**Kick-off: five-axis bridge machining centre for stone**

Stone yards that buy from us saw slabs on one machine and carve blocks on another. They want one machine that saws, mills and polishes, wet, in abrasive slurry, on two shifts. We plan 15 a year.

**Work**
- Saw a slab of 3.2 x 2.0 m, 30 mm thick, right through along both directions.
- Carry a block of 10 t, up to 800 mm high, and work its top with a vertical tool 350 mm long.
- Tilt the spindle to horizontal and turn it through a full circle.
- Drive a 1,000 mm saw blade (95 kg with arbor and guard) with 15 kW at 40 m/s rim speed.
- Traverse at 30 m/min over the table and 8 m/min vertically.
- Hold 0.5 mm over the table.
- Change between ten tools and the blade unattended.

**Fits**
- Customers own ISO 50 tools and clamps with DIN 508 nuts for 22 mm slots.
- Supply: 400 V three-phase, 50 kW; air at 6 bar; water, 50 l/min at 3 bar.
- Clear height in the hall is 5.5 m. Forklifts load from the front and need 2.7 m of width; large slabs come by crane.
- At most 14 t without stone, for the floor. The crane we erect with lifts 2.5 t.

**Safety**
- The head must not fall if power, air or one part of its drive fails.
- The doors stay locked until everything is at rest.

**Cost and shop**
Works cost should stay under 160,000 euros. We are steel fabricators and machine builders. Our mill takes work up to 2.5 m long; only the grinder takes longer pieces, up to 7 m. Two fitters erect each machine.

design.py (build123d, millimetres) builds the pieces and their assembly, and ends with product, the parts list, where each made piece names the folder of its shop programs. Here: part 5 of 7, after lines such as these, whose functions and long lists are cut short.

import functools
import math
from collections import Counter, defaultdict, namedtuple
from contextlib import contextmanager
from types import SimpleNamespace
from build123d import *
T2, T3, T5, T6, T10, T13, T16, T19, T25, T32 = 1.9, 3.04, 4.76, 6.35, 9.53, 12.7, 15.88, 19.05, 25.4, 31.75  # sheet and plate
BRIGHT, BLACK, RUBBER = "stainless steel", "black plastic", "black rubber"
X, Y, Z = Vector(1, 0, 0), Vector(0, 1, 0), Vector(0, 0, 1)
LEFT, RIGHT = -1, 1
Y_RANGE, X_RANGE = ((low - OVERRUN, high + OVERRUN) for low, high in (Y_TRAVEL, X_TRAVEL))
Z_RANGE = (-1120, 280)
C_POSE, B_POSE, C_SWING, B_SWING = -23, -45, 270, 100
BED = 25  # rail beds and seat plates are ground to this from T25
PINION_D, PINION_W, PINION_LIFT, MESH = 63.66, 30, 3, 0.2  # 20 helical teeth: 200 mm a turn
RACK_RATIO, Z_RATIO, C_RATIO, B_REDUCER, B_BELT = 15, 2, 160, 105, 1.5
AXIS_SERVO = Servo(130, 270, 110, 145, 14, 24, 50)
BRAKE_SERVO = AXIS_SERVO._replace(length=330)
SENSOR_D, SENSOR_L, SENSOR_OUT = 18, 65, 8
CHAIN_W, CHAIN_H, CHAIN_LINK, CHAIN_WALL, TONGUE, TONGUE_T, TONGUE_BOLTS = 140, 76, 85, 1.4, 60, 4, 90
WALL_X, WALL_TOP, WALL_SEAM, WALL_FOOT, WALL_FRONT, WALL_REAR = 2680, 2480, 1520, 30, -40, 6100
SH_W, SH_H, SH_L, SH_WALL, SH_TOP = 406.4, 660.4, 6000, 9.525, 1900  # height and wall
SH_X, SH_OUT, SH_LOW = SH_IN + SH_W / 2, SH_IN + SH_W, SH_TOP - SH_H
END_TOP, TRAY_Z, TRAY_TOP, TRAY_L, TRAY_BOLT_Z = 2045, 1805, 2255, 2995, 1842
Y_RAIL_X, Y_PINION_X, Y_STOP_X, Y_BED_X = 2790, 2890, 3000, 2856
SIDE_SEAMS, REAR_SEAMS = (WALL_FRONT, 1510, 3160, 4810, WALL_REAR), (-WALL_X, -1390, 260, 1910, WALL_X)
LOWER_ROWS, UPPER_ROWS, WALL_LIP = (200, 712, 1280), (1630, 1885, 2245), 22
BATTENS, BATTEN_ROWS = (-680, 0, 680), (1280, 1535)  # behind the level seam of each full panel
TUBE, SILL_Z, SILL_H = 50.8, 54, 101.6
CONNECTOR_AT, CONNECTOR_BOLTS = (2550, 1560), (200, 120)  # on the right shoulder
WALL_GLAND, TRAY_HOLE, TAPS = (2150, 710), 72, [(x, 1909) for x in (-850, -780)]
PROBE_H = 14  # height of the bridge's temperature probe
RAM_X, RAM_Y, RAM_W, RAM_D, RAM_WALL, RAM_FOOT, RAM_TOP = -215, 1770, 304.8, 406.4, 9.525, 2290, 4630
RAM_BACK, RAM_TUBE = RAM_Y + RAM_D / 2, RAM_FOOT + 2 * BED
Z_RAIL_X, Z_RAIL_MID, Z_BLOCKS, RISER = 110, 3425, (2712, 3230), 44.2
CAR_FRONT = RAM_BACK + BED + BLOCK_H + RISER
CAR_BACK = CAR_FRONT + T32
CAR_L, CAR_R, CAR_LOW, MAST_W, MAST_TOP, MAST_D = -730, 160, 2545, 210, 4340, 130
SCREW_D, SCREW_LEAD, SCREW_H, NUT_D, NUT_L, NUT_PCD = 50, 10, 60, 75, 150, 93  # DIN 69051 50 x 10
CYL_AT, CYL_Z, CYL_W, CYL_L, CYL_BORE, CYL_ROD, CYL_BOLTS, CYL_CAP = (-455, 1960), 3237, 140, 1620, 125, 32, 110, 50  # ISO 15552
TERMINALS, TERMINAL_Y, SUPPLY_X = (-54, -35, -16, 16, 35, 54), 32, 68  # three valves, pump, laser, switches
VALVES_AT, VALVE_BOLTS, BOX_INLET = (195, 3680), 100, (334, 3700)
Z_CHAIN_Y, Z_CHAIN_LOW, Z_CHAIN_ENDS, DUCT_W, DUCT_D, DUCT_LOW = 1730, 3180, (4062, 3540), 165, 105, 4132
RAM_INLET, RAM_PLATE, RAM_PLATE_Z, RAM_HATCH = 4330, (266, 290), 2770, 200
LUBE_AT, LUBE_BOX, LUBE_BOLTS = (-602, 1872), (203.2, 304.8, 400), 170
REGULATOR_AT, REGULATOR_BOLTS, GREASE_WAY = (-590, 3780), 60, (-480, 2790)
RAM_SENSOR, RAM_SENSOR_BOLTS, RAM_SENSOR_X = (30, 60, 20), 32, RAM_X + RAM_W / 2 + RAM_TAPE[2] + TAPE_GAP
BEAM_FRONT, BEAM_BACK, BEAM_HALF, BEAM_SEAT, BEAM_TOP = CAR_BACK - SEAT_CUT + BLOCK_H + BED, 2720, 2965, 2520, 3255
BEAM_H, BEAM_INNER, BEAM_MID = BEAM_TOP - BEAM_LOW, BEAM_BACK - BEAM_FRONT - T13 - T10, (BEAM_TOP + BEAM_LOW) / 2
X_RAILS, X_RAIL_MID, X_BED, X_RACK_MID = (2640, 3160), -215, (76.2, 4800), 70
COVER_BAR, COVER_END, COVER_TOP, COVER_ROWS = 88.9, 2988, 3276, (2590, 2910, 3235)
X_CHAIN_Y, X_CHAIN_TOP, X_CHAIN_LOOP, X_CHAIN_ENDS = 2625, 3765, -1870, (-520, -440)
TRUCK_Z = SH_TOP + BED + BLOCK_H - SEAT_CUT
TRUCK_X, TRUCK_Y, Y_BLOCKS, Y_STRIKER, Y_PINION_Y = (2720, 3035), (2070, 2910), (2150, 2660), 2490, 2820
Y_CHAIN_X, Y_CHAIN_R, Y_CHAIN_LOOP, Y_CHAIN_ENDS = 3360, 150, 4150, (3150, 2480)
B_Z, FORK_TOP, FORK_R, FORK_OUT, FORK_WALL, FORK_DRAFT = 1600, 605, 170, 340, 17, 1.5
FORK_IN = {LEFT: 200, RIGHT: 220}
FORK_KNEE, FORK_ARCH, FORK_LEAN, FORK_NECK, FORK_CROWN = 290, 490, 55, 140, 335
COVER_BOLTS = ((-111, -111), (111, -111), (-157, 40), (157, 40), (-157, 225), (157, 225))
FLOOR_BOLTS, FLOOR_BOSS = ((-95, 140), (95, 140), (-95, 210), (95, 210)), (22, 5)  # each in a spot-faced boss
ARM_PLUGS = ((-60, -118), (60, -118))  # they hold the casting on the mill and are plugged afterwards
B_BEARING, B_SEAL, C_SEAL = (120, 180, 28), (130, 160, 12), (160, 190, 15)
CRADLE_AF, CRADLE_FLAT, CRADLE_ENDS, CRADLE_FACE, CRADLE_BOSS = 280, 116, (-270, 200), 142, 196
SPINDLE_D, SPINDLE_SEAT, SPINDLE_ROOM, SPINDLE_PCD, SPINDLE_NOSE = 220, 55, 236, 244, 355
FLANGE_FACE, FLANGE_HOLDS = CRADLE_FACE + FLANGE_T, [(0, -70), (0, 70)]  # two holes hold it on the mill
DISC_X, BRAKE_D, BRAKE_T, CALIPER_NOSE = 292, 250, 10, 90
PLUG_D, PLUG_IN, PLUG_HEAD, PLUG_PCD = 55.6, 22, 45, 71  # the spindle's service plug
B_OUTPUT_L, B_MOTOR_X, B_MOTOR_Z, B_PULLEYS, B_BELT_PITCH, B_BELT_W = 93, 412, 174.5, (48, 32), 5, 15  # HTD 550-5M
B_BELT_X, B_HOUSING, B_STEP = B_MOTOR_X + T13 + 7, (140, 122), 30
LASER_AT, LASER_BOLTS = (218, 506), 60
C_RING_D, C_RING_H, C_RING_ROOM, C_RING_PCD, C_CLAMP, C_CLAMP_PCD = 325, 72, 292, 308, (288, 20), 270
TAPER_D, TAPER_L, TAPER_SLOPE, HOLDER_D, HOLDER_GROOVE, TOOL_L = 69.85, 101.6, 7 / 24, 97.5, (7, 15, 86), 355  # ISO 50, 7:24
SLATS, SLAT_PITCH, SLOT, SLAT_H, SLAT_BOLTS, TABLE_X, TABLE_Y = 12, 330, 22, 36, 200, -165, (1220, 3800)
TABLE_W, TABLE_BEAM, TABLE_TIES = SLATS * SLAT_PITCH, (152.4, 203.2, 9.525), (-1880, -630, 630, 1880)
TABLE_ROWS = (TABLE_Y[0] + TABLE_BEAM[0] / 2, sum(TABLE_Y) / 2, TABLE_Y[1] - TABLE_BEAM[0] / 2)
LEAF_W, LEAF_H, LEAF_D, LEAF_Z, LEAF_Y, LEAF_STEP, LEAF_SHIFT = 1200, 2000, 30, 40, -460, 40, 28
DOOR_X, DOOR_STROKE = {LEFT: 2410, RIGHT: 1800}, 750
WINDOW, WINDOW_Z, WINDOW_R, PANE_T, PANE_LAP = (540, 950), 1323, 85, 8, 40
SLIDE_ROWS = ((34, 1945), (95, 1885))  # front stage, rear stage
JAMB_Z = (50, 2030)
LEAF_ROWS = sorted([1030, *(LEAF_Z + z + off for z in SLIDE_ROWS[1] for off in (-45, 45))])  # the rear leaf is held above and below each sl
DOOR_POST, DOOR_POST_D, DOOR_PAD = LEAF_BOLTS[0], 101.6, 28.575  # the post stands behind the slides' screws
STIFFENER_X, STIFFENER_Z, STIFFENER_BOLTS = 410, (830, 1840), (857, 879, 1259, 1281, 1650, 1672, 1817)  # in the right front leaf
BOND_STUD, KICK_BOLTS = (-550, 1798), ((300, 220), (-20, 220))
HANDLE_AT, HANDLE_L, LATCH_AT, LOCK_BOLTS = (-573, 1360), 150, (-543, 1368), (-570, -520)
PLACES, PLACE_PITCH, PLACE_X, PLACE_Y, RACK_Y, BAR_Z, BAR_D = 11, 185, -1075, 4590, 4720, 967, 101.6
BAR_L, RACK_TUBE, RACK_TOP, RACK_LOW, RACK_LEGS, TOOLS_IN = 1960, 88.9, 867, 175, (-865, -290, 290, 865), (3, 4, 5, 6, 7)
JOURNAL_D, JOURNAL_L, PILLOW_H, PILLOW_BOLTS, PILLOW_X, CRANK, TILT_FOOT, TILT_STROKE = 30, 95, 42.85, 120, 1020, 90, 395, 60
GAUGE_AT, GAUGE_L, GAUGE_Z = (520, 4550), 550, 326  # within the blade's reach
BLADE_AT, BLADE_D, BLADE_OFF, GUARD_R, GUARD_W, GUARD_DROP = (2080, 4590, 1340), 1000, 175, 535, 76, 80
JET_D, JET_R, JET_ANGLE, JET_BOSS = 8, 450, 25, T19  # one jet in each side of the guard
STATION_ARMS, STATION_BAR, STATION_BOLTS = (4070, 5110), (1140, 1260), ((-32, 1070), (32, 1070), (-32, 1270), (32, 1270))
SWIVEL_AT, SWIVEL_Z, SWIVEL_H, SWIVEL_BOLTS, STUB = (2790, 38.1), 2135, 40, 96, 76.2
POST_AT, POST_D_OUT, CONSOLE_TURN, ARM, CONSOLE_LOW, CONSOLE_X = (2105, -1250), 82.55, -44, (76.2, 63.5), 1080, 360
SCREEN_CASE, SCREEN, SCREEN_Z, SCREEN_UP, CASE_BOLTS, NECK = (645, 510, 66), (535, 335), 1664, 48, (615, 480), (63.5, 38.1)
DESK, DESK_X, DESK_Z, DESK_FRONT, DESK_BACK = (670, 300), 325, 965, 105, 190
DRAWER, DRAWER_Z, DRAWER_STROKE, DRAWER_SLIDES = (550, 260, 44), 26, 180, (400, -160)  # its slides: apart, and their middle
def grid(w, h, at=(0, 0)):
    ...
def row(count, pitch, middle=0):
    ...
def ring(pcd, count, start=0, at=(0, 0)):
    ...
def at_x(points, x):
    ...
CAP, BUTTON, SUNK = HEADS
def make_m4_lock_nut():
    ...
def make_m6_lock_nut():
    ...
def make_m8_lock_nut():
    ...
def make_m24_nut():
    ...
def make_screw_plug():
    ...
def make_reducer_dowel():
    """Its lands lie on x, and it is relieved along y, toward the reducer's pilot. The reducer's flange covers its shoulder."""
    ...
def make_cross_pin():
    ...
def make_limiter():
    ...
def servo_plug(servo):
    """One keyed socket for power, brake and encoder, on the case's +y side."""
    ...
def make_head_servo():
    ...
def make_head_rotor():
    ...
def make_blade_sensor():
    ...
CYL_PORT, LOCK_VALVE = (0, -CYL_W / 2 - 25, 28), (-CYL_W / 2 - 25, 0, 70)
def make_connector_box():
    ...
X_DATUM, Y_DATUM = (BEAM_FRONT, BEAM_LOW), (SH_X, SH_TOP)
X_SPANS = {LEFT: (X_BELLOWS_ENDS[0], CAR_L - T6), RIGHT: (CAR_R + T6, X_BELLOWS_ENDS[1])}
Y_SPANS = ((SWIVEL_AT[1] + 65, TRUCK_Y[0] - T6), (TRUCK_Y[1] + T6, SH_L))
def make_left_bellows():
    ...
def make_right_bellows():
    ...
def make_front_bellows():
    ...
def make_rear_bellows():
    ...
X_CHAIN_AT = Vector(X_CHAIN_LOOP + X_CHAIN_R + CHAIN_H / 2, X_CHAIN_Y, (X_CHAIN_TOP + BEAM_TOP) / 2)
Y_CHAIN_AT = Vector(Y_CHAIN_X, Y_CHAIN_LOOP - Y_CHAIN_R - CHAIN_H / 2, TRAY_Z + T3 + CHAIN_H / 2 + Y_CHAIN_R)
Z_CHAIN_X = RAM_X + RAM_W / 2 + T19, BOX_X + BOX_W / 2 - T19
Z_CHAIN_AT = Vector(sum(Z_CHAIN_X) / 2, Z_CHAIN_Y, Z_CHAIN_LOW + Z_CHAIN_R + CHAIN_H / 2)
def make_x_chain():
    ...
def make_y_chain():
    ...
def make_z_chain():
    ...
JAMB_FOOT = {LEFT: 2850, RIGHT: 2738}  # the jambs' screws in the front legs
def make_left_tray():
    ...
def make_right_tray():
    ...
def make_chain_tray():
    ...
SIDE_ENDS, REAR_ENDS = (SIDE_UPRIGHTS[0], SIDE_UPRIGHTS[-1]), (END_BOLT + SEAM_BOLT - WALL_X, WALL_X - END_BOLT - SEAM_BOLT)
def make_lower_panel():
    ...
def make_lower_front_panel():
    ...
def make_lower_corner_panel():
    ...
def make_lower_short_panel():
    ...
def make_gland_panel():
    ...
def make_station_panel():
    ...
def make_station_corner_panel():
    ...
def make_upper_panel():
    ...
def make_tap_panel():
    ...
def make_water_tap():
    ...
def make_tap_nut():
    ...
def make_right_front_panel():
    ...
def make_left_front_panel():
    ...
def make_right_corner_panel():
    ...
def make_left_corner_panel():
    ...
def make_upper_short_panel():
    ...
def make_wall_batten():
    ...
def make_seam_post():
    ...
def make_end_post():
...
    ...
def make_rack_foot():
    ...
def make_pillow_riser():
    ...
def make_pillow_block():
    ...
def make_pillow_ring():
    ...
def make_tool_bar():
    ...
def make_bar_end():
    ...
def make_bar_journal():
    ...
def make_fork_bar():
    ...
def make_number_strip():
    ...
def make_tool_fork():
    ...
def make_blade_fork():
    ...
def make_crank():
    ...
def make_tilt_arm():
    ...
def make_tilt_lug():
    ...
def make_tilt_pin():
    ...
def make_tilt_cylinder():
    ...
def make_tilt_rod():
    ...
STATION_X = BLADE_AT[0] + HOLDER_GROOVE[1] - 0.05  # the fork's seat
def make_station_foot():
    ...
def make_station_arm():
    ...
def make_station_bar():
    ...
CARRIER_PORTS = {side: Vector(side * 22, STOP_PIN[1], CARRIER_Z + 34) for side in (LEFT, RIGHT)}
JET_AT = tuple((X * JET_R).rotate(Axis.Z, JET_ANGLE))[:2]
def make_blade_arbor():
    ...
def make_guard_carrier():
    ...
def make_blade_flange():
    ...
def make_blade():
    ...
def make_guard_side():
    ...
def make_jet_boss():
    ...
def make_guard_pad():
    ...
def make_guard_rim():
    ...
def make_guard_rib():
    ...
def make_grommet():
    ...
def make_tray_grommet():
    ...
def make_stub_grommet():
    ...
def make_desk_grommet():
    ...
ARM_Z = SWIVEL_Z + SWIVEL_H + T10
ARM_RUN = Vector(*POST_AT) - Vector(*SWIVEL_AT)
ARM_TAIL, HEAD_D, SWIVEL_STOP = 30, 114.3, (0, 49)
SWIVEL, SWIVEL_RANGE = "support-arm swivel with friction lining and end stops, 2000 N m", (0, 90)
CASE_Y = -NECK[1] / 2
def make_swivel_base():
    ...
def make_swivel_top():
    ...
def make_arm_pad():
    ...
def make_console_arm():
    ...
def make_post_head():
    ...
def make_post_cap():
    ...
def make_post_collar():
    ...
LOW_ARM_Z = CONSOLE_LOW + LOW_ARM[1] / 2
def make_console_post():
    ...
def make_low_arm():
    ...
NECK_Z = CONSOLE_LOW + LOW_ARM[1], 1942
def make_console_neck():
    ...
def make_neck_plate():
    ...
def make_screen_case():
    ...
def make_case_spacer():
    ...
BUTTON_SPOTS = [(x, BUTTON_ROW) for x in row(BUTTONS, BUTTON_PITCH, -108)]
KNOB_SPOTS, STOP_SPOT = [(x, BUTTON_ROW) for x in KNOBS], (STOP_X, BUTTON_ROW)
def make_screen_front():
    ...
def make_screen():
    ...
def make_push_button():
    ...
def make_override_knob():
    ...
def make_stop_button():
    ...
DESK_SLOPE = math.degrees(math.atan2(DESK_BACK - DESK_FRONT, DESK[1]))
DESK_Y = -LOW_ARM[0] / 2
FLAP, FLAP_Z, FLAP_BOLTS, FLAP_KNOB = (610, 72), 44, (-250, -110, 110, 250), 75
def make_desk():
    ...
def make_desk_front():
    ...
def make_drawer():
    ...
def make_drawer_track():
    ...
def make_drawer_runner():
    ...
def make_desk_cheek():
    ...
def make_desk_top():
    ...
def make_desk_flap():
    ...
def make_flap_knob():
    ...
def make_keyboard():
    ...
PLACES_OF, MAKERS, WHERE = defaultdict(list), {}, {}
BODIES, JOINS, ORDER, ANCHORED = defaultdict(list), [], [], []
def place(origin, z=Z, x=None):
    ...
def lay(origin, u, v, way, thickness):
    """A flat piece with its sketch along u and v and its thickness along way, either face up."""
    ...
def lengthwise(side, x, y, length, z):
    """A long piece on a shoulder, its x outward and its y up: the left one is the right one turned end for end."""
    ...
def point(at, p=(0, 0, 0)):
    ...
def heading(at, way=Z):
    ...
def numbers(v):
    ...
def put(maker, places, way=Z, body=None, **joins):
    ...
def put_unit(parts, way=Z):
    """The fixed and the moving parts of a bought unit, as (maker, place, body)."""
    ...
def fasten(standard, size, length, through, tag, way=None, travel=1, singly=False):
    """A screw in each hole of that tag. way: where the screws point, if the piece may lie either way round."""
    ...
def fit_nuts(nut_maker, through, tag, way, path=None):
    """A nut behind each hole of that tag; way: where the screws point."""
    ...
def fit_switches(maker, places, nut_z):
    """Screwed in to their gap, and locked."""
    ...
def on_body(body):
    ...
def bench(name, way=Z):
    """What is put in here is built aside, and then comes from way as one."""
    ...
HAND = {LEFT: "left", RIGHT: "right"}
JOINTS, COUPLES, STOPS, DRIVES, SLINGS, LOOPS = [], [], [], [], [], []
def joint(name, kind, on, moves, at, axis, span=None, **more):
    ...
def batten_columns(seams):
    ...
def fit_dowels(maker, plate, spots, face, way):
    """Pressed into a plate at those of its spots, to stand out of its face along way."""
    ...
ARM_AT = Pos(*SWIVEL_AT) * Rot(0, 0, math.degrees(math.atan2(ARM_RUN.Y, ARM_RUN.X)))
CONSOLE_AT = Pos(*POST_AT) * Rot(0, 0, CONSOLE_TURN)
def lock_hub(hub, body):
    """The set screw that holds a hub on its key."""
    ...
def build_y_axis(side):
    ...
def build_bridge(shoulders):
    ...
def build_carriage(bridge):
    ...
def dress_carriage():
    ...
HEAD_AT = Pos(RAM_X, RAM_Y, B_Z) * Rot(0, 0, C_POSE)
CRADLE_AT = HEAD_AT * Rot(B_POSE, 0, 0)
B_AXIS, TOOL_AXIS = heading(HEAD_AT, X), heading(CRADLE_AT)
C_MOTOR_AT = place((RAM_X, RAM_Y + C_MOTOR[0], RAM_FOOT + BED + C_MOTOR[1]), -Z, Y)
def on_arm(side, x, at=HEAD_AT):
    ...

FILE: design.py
def build_c_axis():
    on_axis = lambda z: place((RAM_X, RAM_Y, z))
    with bench("c drive", -Z):
        plate = put(make_c_plate, on_axis(RAM_FOOT))
        fit_dowels(make_reducer_dowel, *plate, C_DOWELS[1:], BED, Z)
        seat = on_axis(RAM_FOOT + BED)
        reducer = put_unit([(make_c_reducer, seat), (make_c_reducer_output, seat * Rot(0, 0, C_POSE), "fork"), (make_c_reducer_input, C_MOTOR_AT, "c rotor")])
        fasten(CAP, 8, 40, reducer[:1], "plate")
        servo = put_unit([(make_head_servo, C_MOTOR_AT), (make_head_rotor, C_MOTOR_AT, "c rotor")])
        fasten(CAP, 8, 25, servo[:1], "flange")
        lock_hub(reducer[2], "c rotor")
        fasten(CAP, 6, 35, put(make_c_brake, on_axis(RAM_FOOT - C_CLAMP[1]), -Z), "plate")
        c_ring = put(make_c_ring, on_axis(RAM_FOOT - C_RING_H), -Z)
        fasten(CAP, 6, 90, c_ring, "plate")
        put(make_c_seal, on_axis(RAM_FOOT - C_RING_H), -Z, press=c_ring)
    fasten(CAP, 16, 45, plate, "ram", Z, 150)
    fasten(BUTTON, 5, 10, put(make_ram_plate, place((RAM_X, RAM_Y - RAM_D / 2, RAM_PLATE_Z), -Y), -Y), "ram")
    joint("c rotor", "hinge", "ram", "c rotor", C_MOTOR_AT.position, Z)
    COUPLES.append({"follows": "c rotor", "drive": "c", "ratio": C_RATIO, "between": [reducer[2], reducer[1]], "unit": True})
    return servo


def fit_printed_cover(maker, at, bolts, travel):
    """On flange sealant, like the head's other covers; sleeves keep the screws' force off the plastic."""
    put(maker, at, heading(at))
    fasten(CAP, 6, 18, put(make_limiter, [at * Pos(spot) for spot in bolts], heading(at) * travel), "screw", travel=travel)


def build_spindle():
    with on_body("cradle"), bench("cradle", -Z):
        put(make_cradle, CRADLE_AT)
        for side in (LEFT, RIGHT):
            put(make_screw_plug, [CRADLE_AT * place(at, X * side) for at in at_x(CRADLE_PLUGS, side * CRADLE_AF / 2)], B_AXIS * side)
            fasten(CAP, 8, 55, put(make_trunnion_flange, on_arm(side, CRADLE_FACE, CRADLE_AT), B_AXIS * side), "cradle")
        spindle = put_unit([(make_spindle, CRADLE_AT), (make_spindle_shaft, CRADLE_AT, "spindle")], -TOOL_AXIS)
        fasten(CAP, 8, 40, spindle[:1], "cradle")
        put(make_nozzle, [CRADLE_AT * place((*at, NOZZLE_Z), -Z, -Vector(at)) for at in NOZZLES], -TOOL_AXIS)
        fit_printed_cover(make_spindle_hood, CRADLE_AT * Pos(0, 0, CRADLE_ENDS[1]), HOOD_BOLTS, 40)
        front = CRADLE_AT * place((0, -CRADLE_AF / 2, CRADLE_PLATE_Z), -Y)
        fasten(BUTTON, 5, 10, put(make_cradle_plate, front, heading(front)), "cradle")
        put(make_hose_fitting, CRADLE_AT * place(WATER_PORT_AT, WATER_PORT, Z), heading(CRADLE_AT, WATER_PORT))
    return spindle

def build_head():
    put(make_c_hub, HEAD_AT * Pos(0, 0, FORK_TOP), -Z)
    fork = put(make_fork, HEAD_AT, -Z)
    fasten(CAP, 12, 130, fork, "hub", Z, 400)
    for side in (LEFT, RIGHT):
        put(make_screw_plug, [HEAD_AT * place(at, -X * side) for at in at_x(ARM_PLUGS, side * (FORK_IN[side] + 3))], -B_AXIS * side)
    put(make_belly_plug, HEAD_AT * Pos(0, 0, FORK_ARCH + 2), -Z, press=fork)
    laser_at = HEAD_AT * place((LASER_AT[0], 10 - FORK_R, LASER_AT[1]), -Y)
    fasten(CAP, 6, 18, put(make_cross_laser, laser_at, heading(laser_at)), "fork")
    spindle = build_spindle()

    left, turning = -B_AXIS, on_arm(LEFT, FLANGE_FACE, CRADLE_AT)
    plate_at = on_arm(LEFT, B_MOTOR_X)
    with bench("b reducer", left):  # the input shaft stands on an anvil in the output's centre bore while its bearing is pressed on
        reducer = put_unit([(make_b_reducer, on_arm(LEFT, FLANGE_FACE)), (make_b_reducer_output, turning, "cradle"), (make_b_reducer_input, on_arm(LEFT, FLANGE_FACE), "b input")], left)
        bearing = put_unit([(make_input_bearing_outer, plate_at), (make_input_bearing_inner, plate_at, "b input")], left * 60)
        JOINS.append([bearing[1], reducer[2], "press"])
        put(make_centre_cap, turning * place((0, 0, -5), -Z), B_AXIS, "cradle")
    fasten(CAP, 8, 35, reducer[:1], "fork", travel=150)
    with on_body("cradle"):
        fasten(CAP, 10, 110, reducer[1:2], "flange", travel=260)
    put(make_pillar, [on_arm(LEFT, boss_face(LEFT)) * Pos(at) for at in FLOOR_BOLTS], left)
    motor_at = plate_at * Pos(0, B_MOTOR_Z) * Rot(0, 0, 90)
    with bench("b drive", left):
        plate = put(make_b_motor_plate, plate_at)
        servo = put_unit([(make_head_servo, motor_at), (make_head_rotor, motor_at, "b rotor")], B_AXIS)
        fasten(BUTTON, 8, 35, plate, "servo")
        fit_nuts(make_m8_lock_nut, servo[:1], "flange", B_AXIS)
    fasten(CAP, 8, 25, plate, "pillar")
    belt_at = on_arm(LEFT, B_BELT_X)
    large = put(make_b_pulley, belt_at, left, "b input")
    lock_hub(*large, "b input")
    small = put(make_b_motor_pulley, belt_at * Pos(0, B_MOTOR_Z) * Rot(0, 0, 90), left, "b rotor")
    lock_hub(*small, "b rotor")
    b_belt = put(make_b_belt, belt_at, {"in_place": "wound"})
    fit_printed_cover(make_b_housing, on_arm(LEFT, FORK_OUT), COVER_BOLTS, 180)
    joint("b input", "hinge", "fork", "b input", on_arm(LEFT, FLANGE_FACE + 45).position, B_AXIS)
    joint("b rotor", "hinge", "fork", "b rotor", motor_at.position, B_AXIS)
    COUPLES.append({"follows": "b input", "drive": "b", "ratio": -B_REDUCER, "between": [reducer[2], reducer[1]], "unit": True})
    COUPLES.append({"follows": "b rotor", "drive": "b input", "between": small + large, "belt": b_belt[0]})

    seat, inside = seat_face(RIGHT), B_AXIS * 200
    put(make_b_seal, on_arm(RIGHT, seat - B_BEARING[2] - B_SEAL[2] - 3), inside, press=fork)
    trunnion = put(make_trunnion, on_arm(RIGHT, FLANGE_FACE, CRADLE_AT), inside, "cradle")
    bearing_at = on_arm(RIGHT, BEARING_FACE - B_BEARING[2])
    bearing = put_unit([(make_trunnion_bearing_outer, bearing_at), (make_trunnion_bearing_inner, bearing_at, "cradle")], inside)
    JOINS.append([bearing[1], trunnion[0], "press"])
    fasten(CAP, 8, 20, put(make_bearing_retainer, on_arm(RIGHT, seat), inside), "fork", travel=150)
    brake = put_unit([(make_brake_disc, on_arm(RIGHT, BEARING_FACE, CRADLE_AT), "cradle"), (make_b_caliper, on_arm(RIGHT, boss_face(RIGHT)))], inside)
    with on_body("cradle"):
        fasten(CAP, 10, 130, brake[:1], "flange")
        disc_face = on_arm(RIGHT, DISC_X + BRAKE_T, CRADLE_AT)
        put(make_b_stop, [disc_face * Pos(at) for at in B_STOPS], B_AXIS * 70)
        fasten(CAP, 4, 12, put(make_spindle_plug, disc_face, B_AXIS * 270), "disc", travel=70)
    fasten(CAP, 8, 25, brake[1:], "fork", travel=150)
    outside = on_arm(RIGHT, FORK_OUT + T6)
    with bench("arm cover", B_AXIS * 120):
        cover = put(make_arm_cover, on_arm(RIGHT, FORK_OUT), B_AXIS)
        put(make_bulkhead_elbow, on_arm(RIGHT, FORK_OUT) * Pos(COVER_PORTS[1]), -B_AXIS)
        put(make_hose_fitting, outside * Pos(COVER_PORTS[1]), B_AXIS)
    fasten(CAP, 6, 16, cover, "fork")
    fasten(CAP, 5, 40, put(make_cable_cap, outside, B_AXIS), "cover")
    put(make_breather, outside * Pos(COVER_PORTS[0]), B_AXIS)
    tool = put(make_finger_mill, CRADLE_AT * Pos(0, 0, -SPINDLE_NOSE), -TOOL_AXIS, "spindle", press=spindle[1:])  # the drawbar holds it in the taper, and two keys drive it
    return SimpleNamespace(b_servo=servo, spindle=spindle, tool=tool[0])


def fit_bellows_and_chains(shoulders):
    for side, shoulder in shoulders.items():
        for maker, span, ends in zip((make_front_bellows, make_rear_bellows), Y_SPANS, ((shoulder.ends[0], shoulder.frames[0]), (shoulder.frames[1], shoulder.ends[1]))):
            pleats = put(maker, lengthwise(side, SH_X, span[0], span[1] - span[0], SH_TOP))
            SLINGS.append([*pleats, "frame", "bridge"])
            for end, tag in zip(ends, ("near", "far")[::-side]):
                with on_body("bridge" if end in shoulder.frames else "frame"):
                    fasten(BUTTON, 6, 16 if end == shoulder.ends[1] else 12, pleats, tag, singly=True)
        makers = (make_left_tray, make_left_tray) if side == LEFT else (make_right_tray, make_chain_tray)
        for maker, y in zip(makers, row(2, SH_L / 2, SH_L / 2)):
            fasten(CAP, 8, 12, put(maker, place((side * SH_OUT, y, TRAY_Z), Z, X * side), X * side), "beam")
    with on_body("bridge"):
        for side, maker, cover in ((LEFT, make_left_bellows, make_left_end_cover), (RIGHT, make_right_bellows, make_right_end_cover)):
            pleats = put(maker, place((X_SPANS[side][0], *X_DATUM), X, Y), -Y)
            SLINGS.append([*pleats, "bridge", "carriage"])
            for body, tag in zip(("carriage", "bridge")[::side], ("near", "far")):
                with on_body(body):
                    fasten(BUTTON, 6, 12, pleats, tag, singly=True)
            fasten(BUTTON, 6, 8, put(cover, place((side * COVER_END, BEAM_FRONT - COVER_BAR - T2, BEAM_SEAT), Y, -X), -Y), "bar", Y)
    chains = (
        (make_y_chain, place(Y_CHAIN_AT, X, Y), [Y * 200, Z * 800], "frame", "bridge"),
        (make_x_chain, place(X_CHAIN_AT, Y, -X), Y, "bridge", "carriage"),
        (make_z_chain, place(Z_CHAIN_AT, -Y, -Z), -Y, "ram", "carriage"),
    )
    for maker, at, way, lower, upper in chains:
        chain = put(maker, at, way, lower)
        SLINGS.append([*chain, lower, upper])
        for body, tag in ((lower, "lower"), (upper, "upper")):
            with on_body(body):
                fasten(CAP, 6, 16, chain, tag)
    fit_nuts(make_m6_lock_nut, ["Chain tray-1"], "chain", -Z)
    put(make_tray_grommet, place((SH_OUT + TRAY_HOLE, CONNECTOR_AT[0], TRAY_Z + T3), -Z), snap=["Right tray-1"])
    fasten(CAP, 8, 20, put(make_connector_box, place((SH_OUT + T13, *CONNECTOR_AT), X, Y), X), "plate")


def build_walls():
    middle = lambda seams, k: (seams[k] + seams[k + 1]) / 2
    lower = {
        LEFT: (make_lower_front_panel, make_lower_panel, make_lower_panel, make_lower_corner_panel),
        RIGHT: (make_lower_front_panel, make_gland_panel, make_station_panel, make_station_corner_panel),
    }
    upper = {
        LEFT: (make_left_front_panel, make_upper_panel, make_upper_panel, make_left_corner_panel),
        RIGHT: (make_right_front_panel, make_upper_panel, make_upper_panel, make_right_corner_panel),
    }
    for side in (LEFT, RIGHT):
        out = X * side
        panels = [put(maker, lay((side * WALL_X, middle(SIDE_SEAMS, k), WALL_FOOT), Y, Z, out, T2), -out)[0] for k, maker in enumerate(lower[side])]
        panels += [put(maker, place((side * WALL_X, middle(SIDE_SEAMS, k), WALL_SEAM), out, Y * side), -out)[0] for k, maker in enumerate(upper[side])]
        for tag in ("frame", "batten"):
            fasten(BUTTON, 6, 12, panels, tag, out)
    put(make_grommet, place((WALL_X, *WALL_GLAND), X), -X, snap=["Gland panel-1"])

    y, posts = WALL_REAR + T2 + 38.1, []
    with bench("rear frame", Y):
        xs = (REAR_ENDS[0], *REAR_SEAMS[1:-1], REAR_ENDS[1])
        sill_y = WALL_REAR - SILL_H / 2 - 4
        sill = put(make_sill, place((5 - WALL_X, sill_y, SILL_Z + SILL_H / 2), X, Y))
        for x in xs:
            foot = put(make_sill_foot, place((x, sill_y, T13)), -Z, weld=sill)
            base = put(make_post_base, place((x, y, 0)), -Z, weld=foot)
            posts += put(make_end_post if x in REAR_ENDS else make_seam_post, place((x, y, T13)), Y, weld=base)
            ANCHORED.extend(base)
        put(make_rear_rail, [place((REAR_ENDS[0], y + 38.1 + TUBE / 2, z), X) for z in (LOWER_ROWS[1], UPPER_ROWS[-1])], Y, weld=posts)
    makers = (make_lower_corner_panel, make_lower_panel, make_lower_panel, make_lower_short_panel)
    panels = [put(maker, lay((middle(REAR_SEAMS, k), WALL_REAR, WALL_FOOT), X if k else -X, Z, Y, T2))[0] for k, maker in enumerate(makers)]
    makers = (make_right_corner_panel, make_tap_panel, make_upper_panel, make_upper_short_panel)
    panels += [put(maker, place((middle(REAR_SEAMS, k), WALL_REAR, WALL_SEAM), Y, -X))[0] for k, maker in enumerate(makers)]
    fasten(BUTTON, 6, 8, panels, "frame", Y)
    put(make_wall_batten, [place((x, WALL_REAR + T2 + T13 / 2, BATTEN_ROWS[0] - 20)) for x in batten_columns(REAR_SEAMS)], Y)
    fasten(BUTTON, 6, 12, panels, "batten", Y)
    put(make_water_tap, [place((x, WALL_REAR, z), -Y) for x, z in TAPS], -Y)
    put(make_tap_nut, [place((x, WALL_REAR + T2, z), Y) for x, z in TAPS], Y * 40)


def build_gauge():
    x, y = GAUGE_AT
    with bench("blade gauge"):
        base = put(make_gauge_base, place((x, y, 0)))
        post = put(make_gauge_post, place((x, y, T13)), weld=base)
        put(make_gauge_beam, place((x - GAUGE_L / 2 - 10, y, GAUGE_Z - TUBE / 2), X, Y), weld=post)
        fasten(CAP, 6, 12, put(make_blade_gauge, place((x, y, GAUGE_Z))), "beam")
    ANCHORED.extend(base)


def build_table():
    width, high, _ = TABLE_BEAM
    with bench("table"):
        beams = [put(make_table_beam, place((TABLE_X - TABLE_W / 2, y, T10 + high / 2), X, Y)) for y in TABLE_ROWS[:1]]
        for y, beyond in zip(TABLE_ROWS, TABLE_ROWS[1:]):
            ties = put(make_table_tie, [place((TABLE_X + x, y + width / 2, T10 + high / 2), Y) for x in TABLE_TIES], Y, weld=beams[-1])
            beams.append(put(make_table_beam, place((TABLE_X - TABLE_W / 2, beyond, T10 + high / 2), X, Y), Y, weld=ties))
        for k, (y, beam) in enumerate(zip(TABLE_ROWS, beams)):
            for side in (LEFT, RIGHT):
                end = Vector(TABLE_X + side * TABLE_W / 2, y, T10 + high / 2)
                cap = put(make_table_cap, lay(end, Y, Z, X * side, T10), X * side, weld=beam)
                if k != 1:
                    put(make_lifting_stub, place(end + X * side * T10 + Z * 30, X * side), X * side, weld=cap)
            ANCHORED.extend(put(make_table_pad, [place((x, y, 0), Z, -X if k else X) for x in row(3, 3200 / 2, TABLE_X)], -Z, weld=beam))
        slats = put(make_slat, [place((x, TABLE_Y[0], T10 + high), Y, -X) for x in row(SLATS, SLAT_PITCH, TABLE_X)])
        fasten(SUNK, 8, 45, slats, "beam")
    return slats


def build_tool_rack():
    at = lambda x, y, z: Vector(PLACE_X + x, RACK_Y + y, z)
    with bench("tool rack"):
        low = put(make_rack_beam, place(at(-RACK_L / 2, 0, RACK_LOW + RACK_TUBE / 2), X))
        legs = put(make_rack_leg, [place(at(x, 0, RACK_LOW + RACK_TUBE)) for x in RACK_LEGS], weld=low)
        top = put(make_rack_beam, place(at(-RACK_L / 2, 0, RACK_TOP - RACK_TUBE / 2), X), weld=legs)
        put(make_rack_skid, [place(at(x, -SKID_L / 2, RACK_LOW - RACK_TUBE / 2), Y, -X) for x in (RACK_LEGS[0], RACK_LEGS[-1])], -Z, weld=low)
        put(make_pillow_riser, [place(at(x, -82.5, (RACK_TOP + PILLOW_Z) / 2), Y, -X) for x in row(2, 2 * PILLOW_X)], weld=top)
        arm = put(make_tilt_arm, place(at(RACK_LEGS[-1] + RACK_TUBE / 2, 0, TILT_FOOT), X), X, weld=legs[-1:])
        put(make_tilt_lug, place(at(CRANK_X, 0, TILT_FOOT), X, -Y), X, weld=arm)
        feet = grid(RACK_LEGS[-1] - RACK_LEGS[0], SKID_L - 90)
        put(make_m24_nut, [place(at(x, y, RACK_LOW - RACK_TUBE), -Z) for x, y in feet], -Z)
        ANCHORED.extend(put(make_rack_foot, [place(at(x, y, 0)) for x, y in feet], -Z))
        with on_body("tool bar"), bench("tool bar"):
            bar = put(make_tool_bar, place(at(-BAR_L / 2, 0, BAR_Z), X))
            put(make_fork_bar, place(at(BAR_L / 2, 0, BAR_TOP - T10 / 2), -X, -Y), weld=bar)
            journals, pillows = [], []
            for side in (LEFT, RIGHT):
                end = place(at(side * BAR_L / 2, 0, BAR_Z), X * side)
                journals += put(make_bar_journal, end, X * side, weld=put(make_bar_end, end, X * side, weld=bar))
            for side, journal in zip((LEFT, RIGHT), journals):
                bearing_at = place(at(side * PILLOW_X, 0, BAR_Z), X, Y)
                pillow = put_unit([(make_pillow_block, bearing_at, "frame"), (make_pillow_ring, bearing_at)], X * side)
                JOINS.append([pillow[1], journal, "press"])  # the ring's own two set screws lock it
                pillows.append(pillow[0])
            crank = put(make_crank, place(at(CRANK_X, 0, BAR_Z), X, -Y), X, press=journals[1:])
            put(make_cross_pin, place(at(CRANK_X + T13 / 2, 0, BAR_Z - 25)), press=crank)
            fasten(BUTTON, 6, 10, put(make_number_strip, place(at(0, 30, BAR_TOP))), "bar")
            forks = put(make_tool_fork, [place((x, PLACE_Y, BAR_TOP)) for x in row(PLACES, PLACE_PITCH, PLACE_X)])
            fasten(CAP, 6, 16, forks, "bar")
        fasten(CAP, 12, 35, pillows, "riser")
        foot = place(at(TILT_X + 24, -CRANK, TILT_FOOT))
        cylinder = put_unit([(make_tilt_cylinder, foot, "tilt barrel"), (make_tilt_rod, foot, "tilt rod")], X)
        for body, z in (("frame", TILT_FOOT), ("tool bar", BAR_Z)):
            put(make_tilt_pin, place(at(CRANK_X + T13, -CRANK, z), X), X, body)
    for k in TOOLS_IN:
        put(make_carving_tool, place((row(PLACES, PLACE_PITCH, PLACE_X)[k], PLACE_Y, BAR_TOP + HOLDER_GROOVE[1] - 0.05), Z, Y), -Y, "tool bar", snap=forks[k : k + 1])
    joint("tool bar", "hinge", "frame", "tool bar", at(0, 0, BAR_Z), X)
    joint("tilt barrel", "hinge", "frame", "tilt barrel", foot.position, X)
    joint("rack tilt", "slide", "tilt barrel", "tilt rod", foot.position + Z * 300, Z, (0, TILT_STROKE))
    LOOPS.append({"between": ["tilt rod", "tool bar"], "at": numbers(at(TILT_X + 24, -CRANK, BAR_Z)), "axis": numbers(X)})
    STOPS.extend({"joint": "rack tilt", "at": end, "between": cylinder[::-1]} for end in (0, TILT_STROKE))
    DRIVES.append({"joint": "rack tilt", "by": cylinder, "rated": 1500, "peak": 1830, "speed": 60})  # 6 bar on a 63 bore


CARRIER_AT = place(BLADE_AT, -X, -Y)


def on_jet(side, off):
    """A point on the axis of a jet, so far outside the guard."""
    return Vector(BLADE_AT) + Vector(BLADE_OFF + side * (GUARD_W / 2 + T3 + off), *JET_AT)


def build_blade_station():
    x, y, z = BLADE_AT
    with bench("blade station", -X):
        bar = put(make_station_bar, lay((STATION_X, y, STATION_BAR[1]), Y, Z, X, T13))
        feet = []
        for arm_y in STATION_ARMS:
            arm = put(make_station_arm, lay((WALL_X - T13, arm_y - T13 / 2, STATION_BAR[1]), -X, Z, Y, T13), X, weld=bar)
            feet += put(make_station_foot, lay((WALL_X, arm_y, STATION_BOLTS[0][1]), Y, Z, -X, T13), X, weld=arm)
        fork = put(make_blade_fork, place((STATION_X, y, z), -X, Y), -X)
        fasten(CAP, 6, 20, fork, "bar")
        fit_switches(make_blade_sensor, [place((STATION_X + 25, y, STATION_BAR[1] - 130), -X)], 25)
    fasten(CAP, 10, 25, feet, "wall", X)
    centre = Vector(x + BLADE_OFF, y, z)
    with bench("blade"):
        arbor, carrier = put_unit([(make_blade_arbor, place(BLADE_AT, -X, Z)), (make_guard_carrier, CARRIER_AT)])
        for side, port in CARRIER_PORTS.items():
            put(make_hose_fitting, CARRIER_AT * place(port, X * side), heading(CARRIER_AT, X * side))
        put(make_blade, place(centre, X, Z), X)
        fasten(CAP, 10, 35, put(make_blade_flange, place(centre + X * 3, X, Z), X), "arbor", -X)
    JOINS.append([arbor, *fork, "snap"])
    with bench("blade guard"):
        rim = put(make_guard_rim, place(centre - Y * (GUARD_R + T3), Y, Z))
        cheeks = [put(make_guard_side, lay(centre + X * side * GUARD_W / 2, Y, Z, X * side, T3), X * side, weld=rim) for side in (LEFT, RIGHT)]
        put(make_guard_pad, lay(centre - X * (GUARD_W / 2 + T3), Y, Z, -X, T10), -X, weld=cheeks[0])
        for angle in (40, 90, 140):
            spoke = Y.rotate(Axis.X, angle)
            put(make_guard_rib, lay(centre - X * (GUARD_W / 2 + T3) - spoke.cross(X) * T6 / 2, spoke, -X, spoke.cross(X), T6), -X, weld=cheeks[0])
        for side, cheek in zip((LEFT, RIGHT), cheeks):
            put(make_jet_boss, place(on_jet(side, 0), X * side), X * side, weld=cheek)
        for side in (LEFT, RIGHT):
            put(make_hose_fitting, place(on_jet(side, JET_BOSS), X * side), X * side)
    fasten(CAP, 8, 18, [carrier], "guard")


def build_door(side):
    hand, out = HAND[side], X * side
    jamb_maker, rear, front = {LEFT: (make_left_jamb, make_left_rear_leaf, make_left_front_leaf), RIGHT: (make_right_jamb, make_right_rear_leaf, make_right_front_leaf)}[side]
    jamb_plate = put(jamb_maker, place((side * JAMB_FOOT[side], -T10, sum(JAMB_Z) / 2), -Y), -Y)
    fasten(CAP, 8, 14, jamb_plate, "shoulder")
    x, y = side * (DOOR_X[side] + 2 * LEAF_SHIFT - DOOR_POST), JAMB_Y + DOOR_PAD + DOOR_POST_D / 2
    with bench(f"{hand} door post"):
        base = put(make_door_base, place((x, y, 0)))
        post = put(make_door_post, place((x, y, T16)), weld=base)
        put(make_door_pad, [place((x, JAMB_Y + DOOR_PAD / 2, z - TUBE / 2)) for z in LEAF_ROWS], -Y, weld=post)
    ANCHORED.extend(base)
    bodies, runners = (f"{hand} front leaf", f"{hand} middle leaf", "frame"), {}
    for k, maker in ((2, rear), (1, make_middle_leaf), (0, front)):
        at = place((side * (DOOR_X[side] + k * LEAF_SHIFT), LEAF_Y + k * LEAF_STEP, LEAF_Z), Y, -X)
        with on_body(bodies[k]):
            with bench(f"{hand} leaf {k + 1}", -Y):
                pan = put(maker, at)
                put(make_pane, at * Pos(0, WINDOW_Z, T2), Y, glue=pan)
                if k:
                    for z in SLIDE_ROWS[k - 1]:
                        slide_at = place(at.position - out * LEAF_SHIFT + Z * z, -Y, out)
                        runners[k] = put_unit([(make_slide_track, slide_at), (make_slide_runner, slide_at, bodies[k - 1])], -Y)
                    fasten(BUTTON, 8, 12, pan, "slide")
                    joint(bodies[k - 1], "slide", bodies[k], bodies[k - 1], slide_at.position, -out, (0, DOOR_STROKE))
                    STOPS.extend({"joint": bodies[k - 1], "at": end, "between": runners[k][::-1]} for end in (0, DOOR_STROKE))
                else:
                    handle, (x, y) = (make_bow_handle, HANDLE_AT) if side == LEFT else (make_lever_handle, LATCH_AT)
                    put(handle, at * place((-side * x, y, 0), -Z, -X), -Y)
                    fasten(BUTTON, 6, 12, pan, "handle")
                    lock = put(make_lock_actuator if side == LEFT else make_guard_lock, at * place((-side * sum(LOCK_BOLTS) / 2, LEAF_H, 17), Y, out))
                    fasten(CAP, 4, 40, lock, "leaf")
                    fit_nuts(make_m4_lock_nut, pan, "lock", -Z)
                    fasten(BUTTON, 8, 16, pan, "bond", Y)
                    fit_nuts(make_m8_lock_nut, pan, "bond", Y)
                    if side == RIGHT:
                        put(make_leaf_stiffener, at * place((STIFFENER_X, STIFFENER_Z[0], T2 + T13 / 2), Y), Y)
                        put(make_kick_bar, at * place((KICK_BOLTS[1][0] - 100, KICK_BOLTS[1][1], T2 + T13 / 2), X), Y)
                        for tag in ("stiffener", "kick"):
                            fasten(BUTTON, 5, 10, pan, tag, Y)
            fasten(BUTTON, 8, 12, pan, "post" if k == 2 else "hung", Y)
            if k == 2:
                fasten(BUTTON, 8, 16, pan, "jamb", Y)
                fit_nuts(make_m8_lock_nut, jamb_plate, "leaf", Y, [Y * 60, -X * 700])

def build_console():
    on_frame = lambda origin, z=Z, x=None: CONSOLE_AT * place(origin, z, x)
    front, across = heading(CONSOLE_AT, -Y), heading(CONSOLE_AT, X)
    put(make_stub_grommet, place((SWIVEL_AT[0] + STUB / 2, SWIVEL_AT[1], SH_TOP + 50), -X), X, snap=["Console stub-1"])
    swivel_at = ARM_AT * Pos(0, 0, SWIVEL_Z)
    swivel = put_unit([(make_swivel_base, swivel_at), (make_swivel_top, swivel_at, "console")])
    fasten(CAP, 8, 25, ["Stub cap-1"], "swivel", Z, singly=True)
    joint("console", "hinge", "frame", "console", swivel_at.position + Z * 10, Z, SWIVEL_RANGE, holds_by=swivel)
    with on_body("console"):
        with bench("console arm"):
            arm = put(make_console_arm, ARM_AT * place((-ARM_TAIL, 0, ARM_Z + ARM[1] / 2), X, Y))
            pad = put(make_arm_pad, ARM_AT * Pos(0, 0, ARM_Z - T10), -Z, weld=arm)
            head_at = ARM_AT * Pos(ARM_RUN.length, 0, ARM_Z - 10)
            head = put(make_post_head, head_at, heading(ARM_AT, X), weld=arm)
            put(make_post_cap, head_at * Pos(0, 0, 85), weld=head)
            collar = put(make_post_collar, head_at * Pos(0, 0, -T6), -Z, weld=head)
            post = put(make_console_post, on_frame((0, 0, NECK_Z[0])), -Z, weld=collar)
            low_arm = put(make_low_arm, on_frame((-50, 0, LOW_ARM_Z), X, Y), -Z, weld=post)
            neck = put(make_console_neck, on_frame((CONSOLE_X, 0, NECK_Z[0])), weld=low_arm)
            put(make_neck_plate, on_frame((CONSOLE_X, CASE_Y - T13 / 2, 1240)), front, weld=neck)
        fasten(CAP, 8, 18, pad, "swivel")
        stop = fasten(CAP, 8, 30, pad, "stop")
        STOPS.extend({"joint": "console", "at": end, "between": stop + swivel[:1]} for end in SWIVEL_RANGE)
        desk_at = on_frame((DESK_X, DESK_Y, DESK_Z))
        top_at = desk_at * Pos(0, -DESK[1] / 2, (DESK_FRONT + DESK_BACK) / 2) * Rot(DESK_SLOPE, 0, 0)
        with bench("desk", front):
            desk = put(make_desk, desk_at, weld=low_arm)
            cheeks = [put(make_desk_cheek, desk_at * lay((s * DESK[0] / 2, 0, 0), Y, Z, -X * s, T2), across * s, weld=desk)[0] for s in (LEFT, RIGHT)]
            put(make_desk_front, desk_at * lay((0, -DESK[1], 0), X, Z, Y, T2), front, weld=desk + cheeks)
            put(make_desk_top, top_at, weld=cheeks)
        put(make_desk_grommet, desk_at * place((-40, -T2, LOW_ARM_Z - DESK_Z), Y), front, snap=low_arm)
        for x in row(2, DRAWER_SLIDES[0]):
            slide_at = desk_at * place((x, DRAWER_SLIDES[1], T2), Z, -Y)
            slide = put_unit([(make_drawer_track, slide_at), (make_drawer_runner, slide_at, "drawer")], [Z * 20, front * DESK[1]])
        fasten(BUTTON, 4, 10, desk, "slide", Z)
        with on_body("drawer"):
            with bench("drawer", front * DESK[1]):
                drawer = put(make_drawer, desk_at * Pos(0, DRAWER[1] / 2 - DESK[1], DRAWER_Z))
                flap_at = desk_at * place((0, -DESK[1], FLAP_Z), -Y)
                fasten(BUTTON, 4, 10, put(make_desk_flap, flap_at, front), "drawer")
                put(make_flap_knob, flap_at * Pos(FLAP_KNOB, 0, T2), front)
                fit_nuts(make_m4_lock_nut, drawer, "flap", -front)
            fasten(BUTTON, 4, 10, drawer, "slide")
        joint("drawer", "slide", "console", "drawer", slide_at.position + Z * 12, front, (0, DRAWER_STROKE))
        STOPS.extend({"joint": "drawer", "at": end, "between": slide[::-1]} for end in (0, DRAWER_STROKE))
        fasten(BUTTON, 4, 12, put(make_keyboard, top_at * Pos(0, 0, T5), heading(top_at)), "desk")
        case_at = on_frame((CONSOLE_X, CASE_Y, SCREEN_Z), -Y)
        case = put(make_screen_case, case_at, front)
        fasten(BUTTON, 6, 8, case, "neck")
        put(make_case_spacer, [case_at * Pos(*at, T2) for at in grid(*CASE_BOLTS)], front)
        fasten(BUTTON, 5, 10, case, "spacer", front)
        put(make_screen, case_at * Pos(0, SCREEN_UP, T2), front)
        fasten(BUTTON, 4, 10, case, "screen", front)
        face_at = case_at * Pos(0, 0, SCREEN_CASE[2])
        fasten(BUTTON, 5, 10, put(make_screen_front, face_at, front), "spacer")
        for maker, spots in ((make_push_button, BUTTON_SPOTS), (make_override_knob, KNOB_SPOTS), (make_stop_button, [STOP_SPOT])):
            put(maker, [face_at * Pos(*at, T3) for at in spots], front)


def build_machine():
    # A tilted tool can reach the walls and the doors near the ends of X and Y: the controller knows each tool's size, and fences its tip 50 inside them
    joint("y", "slide", "frame", "bridge", (Y_RAIL_X, Y_STRIKER, TRUCK_Z - 45), Y, Y_RANGE)
    joint("x", "slide", "bridge", "carriage", (RAM_X, CAR_BACK + 45, X_RAILS[0]), X, X_RANGE)
    joint("z", "slide", "carriage", "ram", (RAM_X + Z_RAIL_X, RAM_BACK + BED + 20, sum(Z_BLOCKS) / 2), Z, Z_RANGE, after={"b": -90 - B_POSE})  # only the last 480 of the stroke need the spindle tilted, and only over the table
    joint("c", "hinge", "ram", "fork", (RAM_X, RAM_Y, RAM_FOOT + BED), Z, (-C_SWING - C_POSE, C_SWING - C_POSE))
    joint("b", "hinge", "fork", "cradle", HEAD_AT.position, B_AXIS, (-B_SWING - B_POSE, B_SWING - B_POSE))
    joint("spindle", "hinge", "cradle", "spindle", HEAD_AT.position, TOOL_AXIS)
    BODIES["frame"] = []
    shoulders = {side: build_y_axis(side) for side in (LEFT, RIGHT)}
    slats = build_table()
    build_tool_rack()
    build_gauge()
    with on_body("bridge"):
        bridge = build_bridge(shoulders)
    with on_body("carriage"):
        carriage = build_carriage(bridge)
        dress_carriage()
    with on_body("ram"):
        c_servo = build_c_axis()
    with on_body("fork"):
        head = build_head()
    fit_bellows_and_chains(shoulders)
    build_walls()
    build_blade_station()
    for side in (LEFT, RIGHT):
        build_door(side)
    build_console()

    axis_torque, head_torque, overload = 12.7, 7.9, 2.2  # N m of the servos; what the drivers give for seconds
    rack_force = 0.95 * axis_torque / (PINION_D / 2000)
    ratings = (
        ("y", shoulders[RIGHT].drive.servo, 2 * RACK_RATIO * rack_force, 583, False),  # each truck has a servo, and the controller pairs them; one is named for both
        ("x", carriage.x_servo, RACK_RATIO * rack_force, 667, False),
        ("z", carriage.z_servo, 0.9 * axis_torque * Z_RATIO * math.tau / (SCREW_LEAD / 1000), 167, True),
        ("c", c_servo, 0.8 * head_torque * C_RATIO, 90, True),
        ("b", head.b_servo, 0.8 * head_torque * B_REDUCER * B_BELT, 90, True),
    )
    DRIVES.extend({"joint": name, "by": by, "rated": round(rated), "peak": round(overload * rated), "speed": speed, "brake": brake} for name, by, rated, speed, brake in ratings)
    DRIVES.append({"joint": "spindle", "by": head.spindle, "rated": 220, "peak": 280, "speed": 48000})
    return SimpleNamespace(tool=head.tool, slats=slats)


# ================================================================ cables and hoses
SHEATH, AIR, WATER, GREASE, EARTH = "#3a2f28 rubber", "#2a7fc4 plastic", "#1f78c0 plastic", "#d9d6c8 plastic", "#9cb02c plastic"
LANES = [(0, 0), *ring(39, 7), *ring(56, 7, 180 / 7)]  # places in the bundle: the middle, an inner ring and an outer ring
Corner = namedtuple("Corner", "body at radius")


def via(body, *points, radius=0, frame=Location()):
    return [Corner(body, point(frame, p), radius) for p in points]


def on_copy(name, body, *points):
    return via(body, *points, frame=WHERE[name][1])


def trunk():
    """The bundle's middle line from the connector box to the fork, by stretches. Its corners in the chains take the chain's radius."""
    box_x, (box_y, box_z), behind, half = SH_OUT + TRAY_HOLE, CONNECTOR_AT, BEAM_BACK + 150, CHAIN_H / 2
    y_low, y_high, y_turn = Y_CHAIN_AT.Z - Y_CHAIN_R, Y_CHAIN_AT.Z + Y_CHAIN_R, Y_CHAIN_LOOP - half
    x_low, x_high, x_turn = BEAM_TOP + half, X_CHAIN_TOP - half, X_CHAIN_LOOP + half
    z_in, z_out, z_turn = Z_CHAIN_X[1] - half, Z_CHAIN_X[0] + half, Z_CHAIN_LOW + half
    bent, looped = functools.partial(via, radius=70), functools.partial(via, radius=400)
    return {
        "y chain": bent("frame", (box_x, box_y, box_z + 72), (box_x, box_y, y_low + 90), (Y_CHAIN_X, box_y + 120, y_low + 90), (Y_CHAIN_X, box_y + 350, y_low))
        + looped("frame", (Y_CHAIN_X, y_turn, y_low), (Y_CHAIN_X, y_turn, y_high))
        + bent("bridge", (Y_CHAIN_X, Y_CHAIN_ENDS[1] - 200, y_high), (Y_CHAIN_X, Y_CHAIN_ENDS[1] - 200, 2420)),
        "truck": bent("bridge", (Y_CHAIN_X, behind + 220, 2420), (3100, behind + 220, 2420)),
        "beam": bent("bridge", (2800, behind + 220, BEAM_MID), (HAND_HOLES[-1], behind + 220, BEAM_MID), (HAND_HOLES[-1], BEAM_INNER_MID, BEAM_MID)),
        "x chain": bent("bridge", (-HAND_HOLES[0], BEAM_INNER_MID, BEAM_MID), (-HAND_HOLES[0], behind, BEAM_MID), (-HAND_HOLES[0], behind, x_low), (-HAND_HOLES[0], X_CHAIN_Y, x_low))
        + looped("bridge", (x_turn, X_CHAIN_Y, x_low), (x_turn, X_CHAIN_Y, x_high))
        + bent("carriage", (X_CHAIN_ENDS[1] + 110, X_CHAIN_Y, x_high)),
        "box": bent("carriage", (630, X_CHAIN_Y, x_high), (630, 2330, BOX_INLET[1]), (z_in, 2330, BOX_INLET[1]), (z_in, CAR_FRONT - 50, BOX_INLET[1])),
        "z chain": bent("carriage", (z_in, Z_CHAIN_Y, BOX_INLET[1]), (z_in, Z_CHAIN_Y, Z_CHAIN_ENDS[1]))
        + looped("ram", (z_in, Z_CHAIN_Y, z_turn), (z_out, Z_CHAIN_Y, z_turn))
        + bent("ram", (z_out, Z_CHAIN_Y, RAM_INLET), (RAM_X, Z_CHAIN_Y, RAM_INLET), (RAM_X, RAM_Y, 3100)),
        "c bore": bent("ram", (RAM_X, RAM_Y, 2450)) + via("fork", (RAM_X, RAM_Y, B_Z + 540), (RAM_X, RAM_Y, B_Z)),
    }


@functools.cache
def lane(number):
    """The trunk's stretches, moved over to one place in the bundle."""
    stretches = trunk()
    corners = [(name, corner) for name, run in stretches.items() for corner in run]
    ways = [(b.at - a.at).normalized() for (_, a), (_, b) in zip(corners, corners[1:])]
    aside, moved = Vector(LANES[number]), defaultdict(list)
    for (name, corner), before, after in zip(corners, ways[:1] + ways, ways):
        mitre = (before + after).normalized()
        spot = aside - before * (aside.dot(mitre) / before.dot(mitre))
        aside = spot - after * spot.dot(after)
        moved[name].append(corner._replace(at=corner.at + spot))
    return moved


def along(number, last, first="y chain"):
    names = list(trunk())
    return [corner for name in names[names.index(first) : names.index(last) + 1] for corner in lane(number)[name]]


def cable(d, finish, *runs):
    """Rounds each corner to its radius, three diameters at least where the legs have room, and gives the ends of the bends."""
    corners = [corner for run in runs for corner in run]
    ways = [(b.at - a.at).normalized() for a, b in zip(corners, corners[1:])]
    spots = [(corners[0].body, corners[0].at, ways[0])]
    for k, corner in enumerate(corners[1:-1], 1):
        room = [(corners[n].at - corner.at).length / (1 if n in (0, len(ways)) else 2) for n in (k - 1, k + 1)]
        reach = min(max(corner.radius, 3.3 * d) * math.tan(math.radians(ways[k - 1].get_angle(ways[k])) / 2), *room)
        spots += [(corner.body, corner.at - ways[k - 1] * reach, ways[k - 1]), (corner.body, corner.at + ways[k] * reach, ways[k])]
    spots.append((corners[-1].body, corners[-1].at, ways[-1]))
    spots = [a for a, b in zip(spots, spots[1:]) if (b[1] - a[1]).length > d / 2] + spots[-1:]
    return {"d": d, "finish": finish, "through": [[body, [round(c, 1) for c in at], numbers(way)] for body, at, way in spots]}


def to_servo(name, body, servo, lead=90):
    x, y, z = servo_plug(servo)
    return on_copy(name, body, (x, y + lead, z), (x, y - 12, z))


def to_switch(name, body, lead=30):
    return on_copy(name, body, (0, 0, SENSOR_L + lead), (0, 0, SENSOR_L))


def terminal(k):
    """Leaves the valve board's lower row of terminals, then runs forward in the box."""
    x = TERMINALS[k]
    return on_copy("Valve board-1", "carriage", (x, -TERMINAL_Y - 4, 6), (x, -TERMINAL_Y - 35, 6), (x, -TERMINAL_Y - 35, 90 + 12 * k))


def to_spindle(y, u, v):
    """Down the fork's right arm beside the caliper, round inside the cap, and through the sleeve to the spindle's plug.
    The lines are torsion grade and lie free from the yoke to the plug: B twists 750 of them, by 135 degrees a metre."""
    arm = via("fork", (200, 0.7 * y, 540), (278, y, 290), (324, y, 110), (352, u, v), frame=HEAD_AT)
    return arm + via("cradle", (SPINDLE_D / 2 - PLUG_IN + 0.5 + PLUG_HEAD, u, v), frame=HEAD_AT)


def axis_cables():
    middle = BEAM_INNER_MID
    left_end = lambda z: via("bridge", (-HAND_HOLES[-1], middle, z), (-HAND_HOLES[-1], 3040, z))
    yield cable(13, SHEATH, along(8, "truck"), to_servo("Axis servo-2", "bridge", AXIS_SERVO, 150))
    yield cable(13, SHEATH, along(9, "beam"), via("bridge", (2000, middle, BEAM_MID + 70)), left_end(BEAM_MID + 70), to_servo("Axis servo-1", "bridge", AXIS_SERVO, 125))
    yield cable(8, RUBBER, along(10, "y chain"), via("bridge", (3150, 2570, 2300)), to_switch("Limit switch-4", "bridge", 100))
    yield cable(8, RUBBER, along(11, "beam"), via("bridge", (2000, middle, BEAM_MID - 70)), left_end(BEAM_MID - 70), via("bridge", (-2790, 3060, 2600), (-2990, 3060, 2100)), to_switch("Limit switch-2", "bridge", 45))
    yield cable(5, RUBBER, via("bridge", (HAND_HOLES[0], middle, BEAM_MID - 70)), on_copy("Temperature probe-1", "bridge", (0, 0, PROBE_H)))  # leaves that cable by a tee
    for k in (1, 3):
        yield cable(5, RUBBER, to_switch(f"Limit switch-{k}", "bridge")[::-1], to_switch(f"Limit switch-{k + 1}", "bridge"))
    yield cable(13, SHEATH, along(12, "x chain"), via("carriage", (-200, 2560, 3790)), to_servo("Axis servo-3", "carriage", AXIS_SERVO, 55))
    yield cable(13, SHEATH, along(13, "x chain"), via("carriage", (RAM_X, 2600, 3850)), to_servo("Z servo-1", "carriage", BRAKE_SERVO))
    lock = point(Pos(*CYL_AT, CYL_Z), LOCK_VALVE)
    yield cable(5, RUBBER, to_servo("Z servo-1", "carriage", BRAKE_SERVO, 60)[::-1], via("carriage", (-400, 2520, 4000), (-640, 2300, 3620), (-640, lock.Y, 3620), (-640, lock.Y, lock.Z), lock))


def carriage_cables():
    car = functools.partial(via, "carriage")
    inlet = on_copy("Valve board-1", "carriage", (SUPPLY_X + 70, 0, 135), (SUPPLY_X + 70, 0, 6), (SUPPLY_X + 4, 0, 6))
    yield cable(10, RUBBER, along(14, "box"), car((BOX_INLET[0], CAR_FRONT - 150, BOX_INLET[1] + 25)), inlet)
    valves = [Vector(x, CAR_FRONT - 62, VALVES_AT[1]) for x in row(3, 26, VALVES_AT[0])]
    for k, valve in enumerate(valves):
        yield cable(4, RUBBER, terminal(k), car(valve + Vector(0, -43 - 12 * k, 8), valve + Z * 8))
    out = lambda k, z: car((BOX_INLET[0] - 35, CAR_FRONT - 105 - 12 * k, z), (BOX_INLET[0] - 35, 2230, z))
    across = lambda z: car((120, 2230, z), (120, 2540, z - 40), (LUBE_AT[0], 2540, z - 40), (LUBE_AT[0], CAR_FRONT - 40, z - 40))
    yield cable(6, RUBBER, terminal(3), out(3, BOX_INLET[1] - 10), across(BOX_INLET[1] - 10), car((LUBE_AT[0], CAR_FRONT - 40, CAR_LOW + 100), (LUBE_AT[0], LUBE_AT[1] + 65, CAR_LOW + 100)))
    yield cable(5, RUBBER, terminal(5), out(5, BOX_INLET[1]), across(BOX_INLET[1]), car((LUBE_AT[0], CAR_FRONT - 40, REGULATOR_AT[1] - 30)))
    rise = lambda dx: car((LEAD_X + dx, LEAD_Y, 3735)) + terminal(5)[::-1]
    for k, dx in ((5, -6), (6, 0)):
        yield cable(5, RUBBER, to_switch(f"Limit switch-{k}", "carriage", 30)[::-1], car((LEAD_X + dx, LEAD_Y, BEAM_MID + dx * 3)), rise(dx))
    reader = on_copy("Ram sensor-1", "carriage", (0, RAM_SENSOR[1] / 2 + 8, RAM_SENSOR[2] / 2), (0, RAM_SENSOR[1] / 2 + 40, RAM_SENSOR[2] / 2))
    yield cable(5, RUBBER, reader, car((LEAD_X, LEAD_Y - 6, 3200), (LEAD_X, LEAD_Y - 6, 3735)), terminal(5)[::-1])
    way_x, low = LEAD_WAY
    yield cable(5, RUBBER, to_switch("Limit switch-7", "carriage", 22)[::-1], car((way_x, CAR_BACK + 47, low), (way_x, LEAD_Y, low), (LEAD_X + 6, LEAD_Y, low + 80)), rise(6))
    yield cable(5, RUBBER, to_switch("Limit switch-8", "carriage")[::-1], car((RAM_X, 2200, 3950), (RAM_X, 2310, 3950), (150, 2310, 3950), (150, 2230, BOX_INLET[1] - 19)), out(5, BOX_INLET[1] - 19)[::-1], terminal(5)[::-1])

    yield cable(10, AIR, lane(7)["x chain"][-1:], along(7, "box", "box"), car((BOX_INLET[0], CAR_FRONT - 130, VALVES_AT[1] - 25), (VALVES_AT[0] + 45, CAR_FRONT - 130, VALVES_AT[1] - 25), (VALVES_AT[0] + 45, CAR_FRONT - 18, VALVES_AT[1] - 25)))
    x, z = REGULATOR_AT
    behind = car((-300, 2480, 3900), (-560, 2300, 3800), (-760, 2200, 3400), (-800, CAR_FRONT - 40, 3520), (x - 130, CAR_FRONT - 40, z), (x - 22, CAR_FRONT - 40, z), radius=90)
    yield cable(16, AIR, along(7, "x chain"), behind)  # the valves' hose leaves it by a tee at the chain's end
    port = point(Pos(*CYL_AT, CYL_Z), CYL_PORT)
    yield cable(16, AIR, car((x, CAR_FRONT - 85, z), (x, CAR_FRONT - 240, z + 30), (CYL_AT[0] - 20, port.Y - 90, z - 200), port - Y * 90, port, radius=250))
    return valves
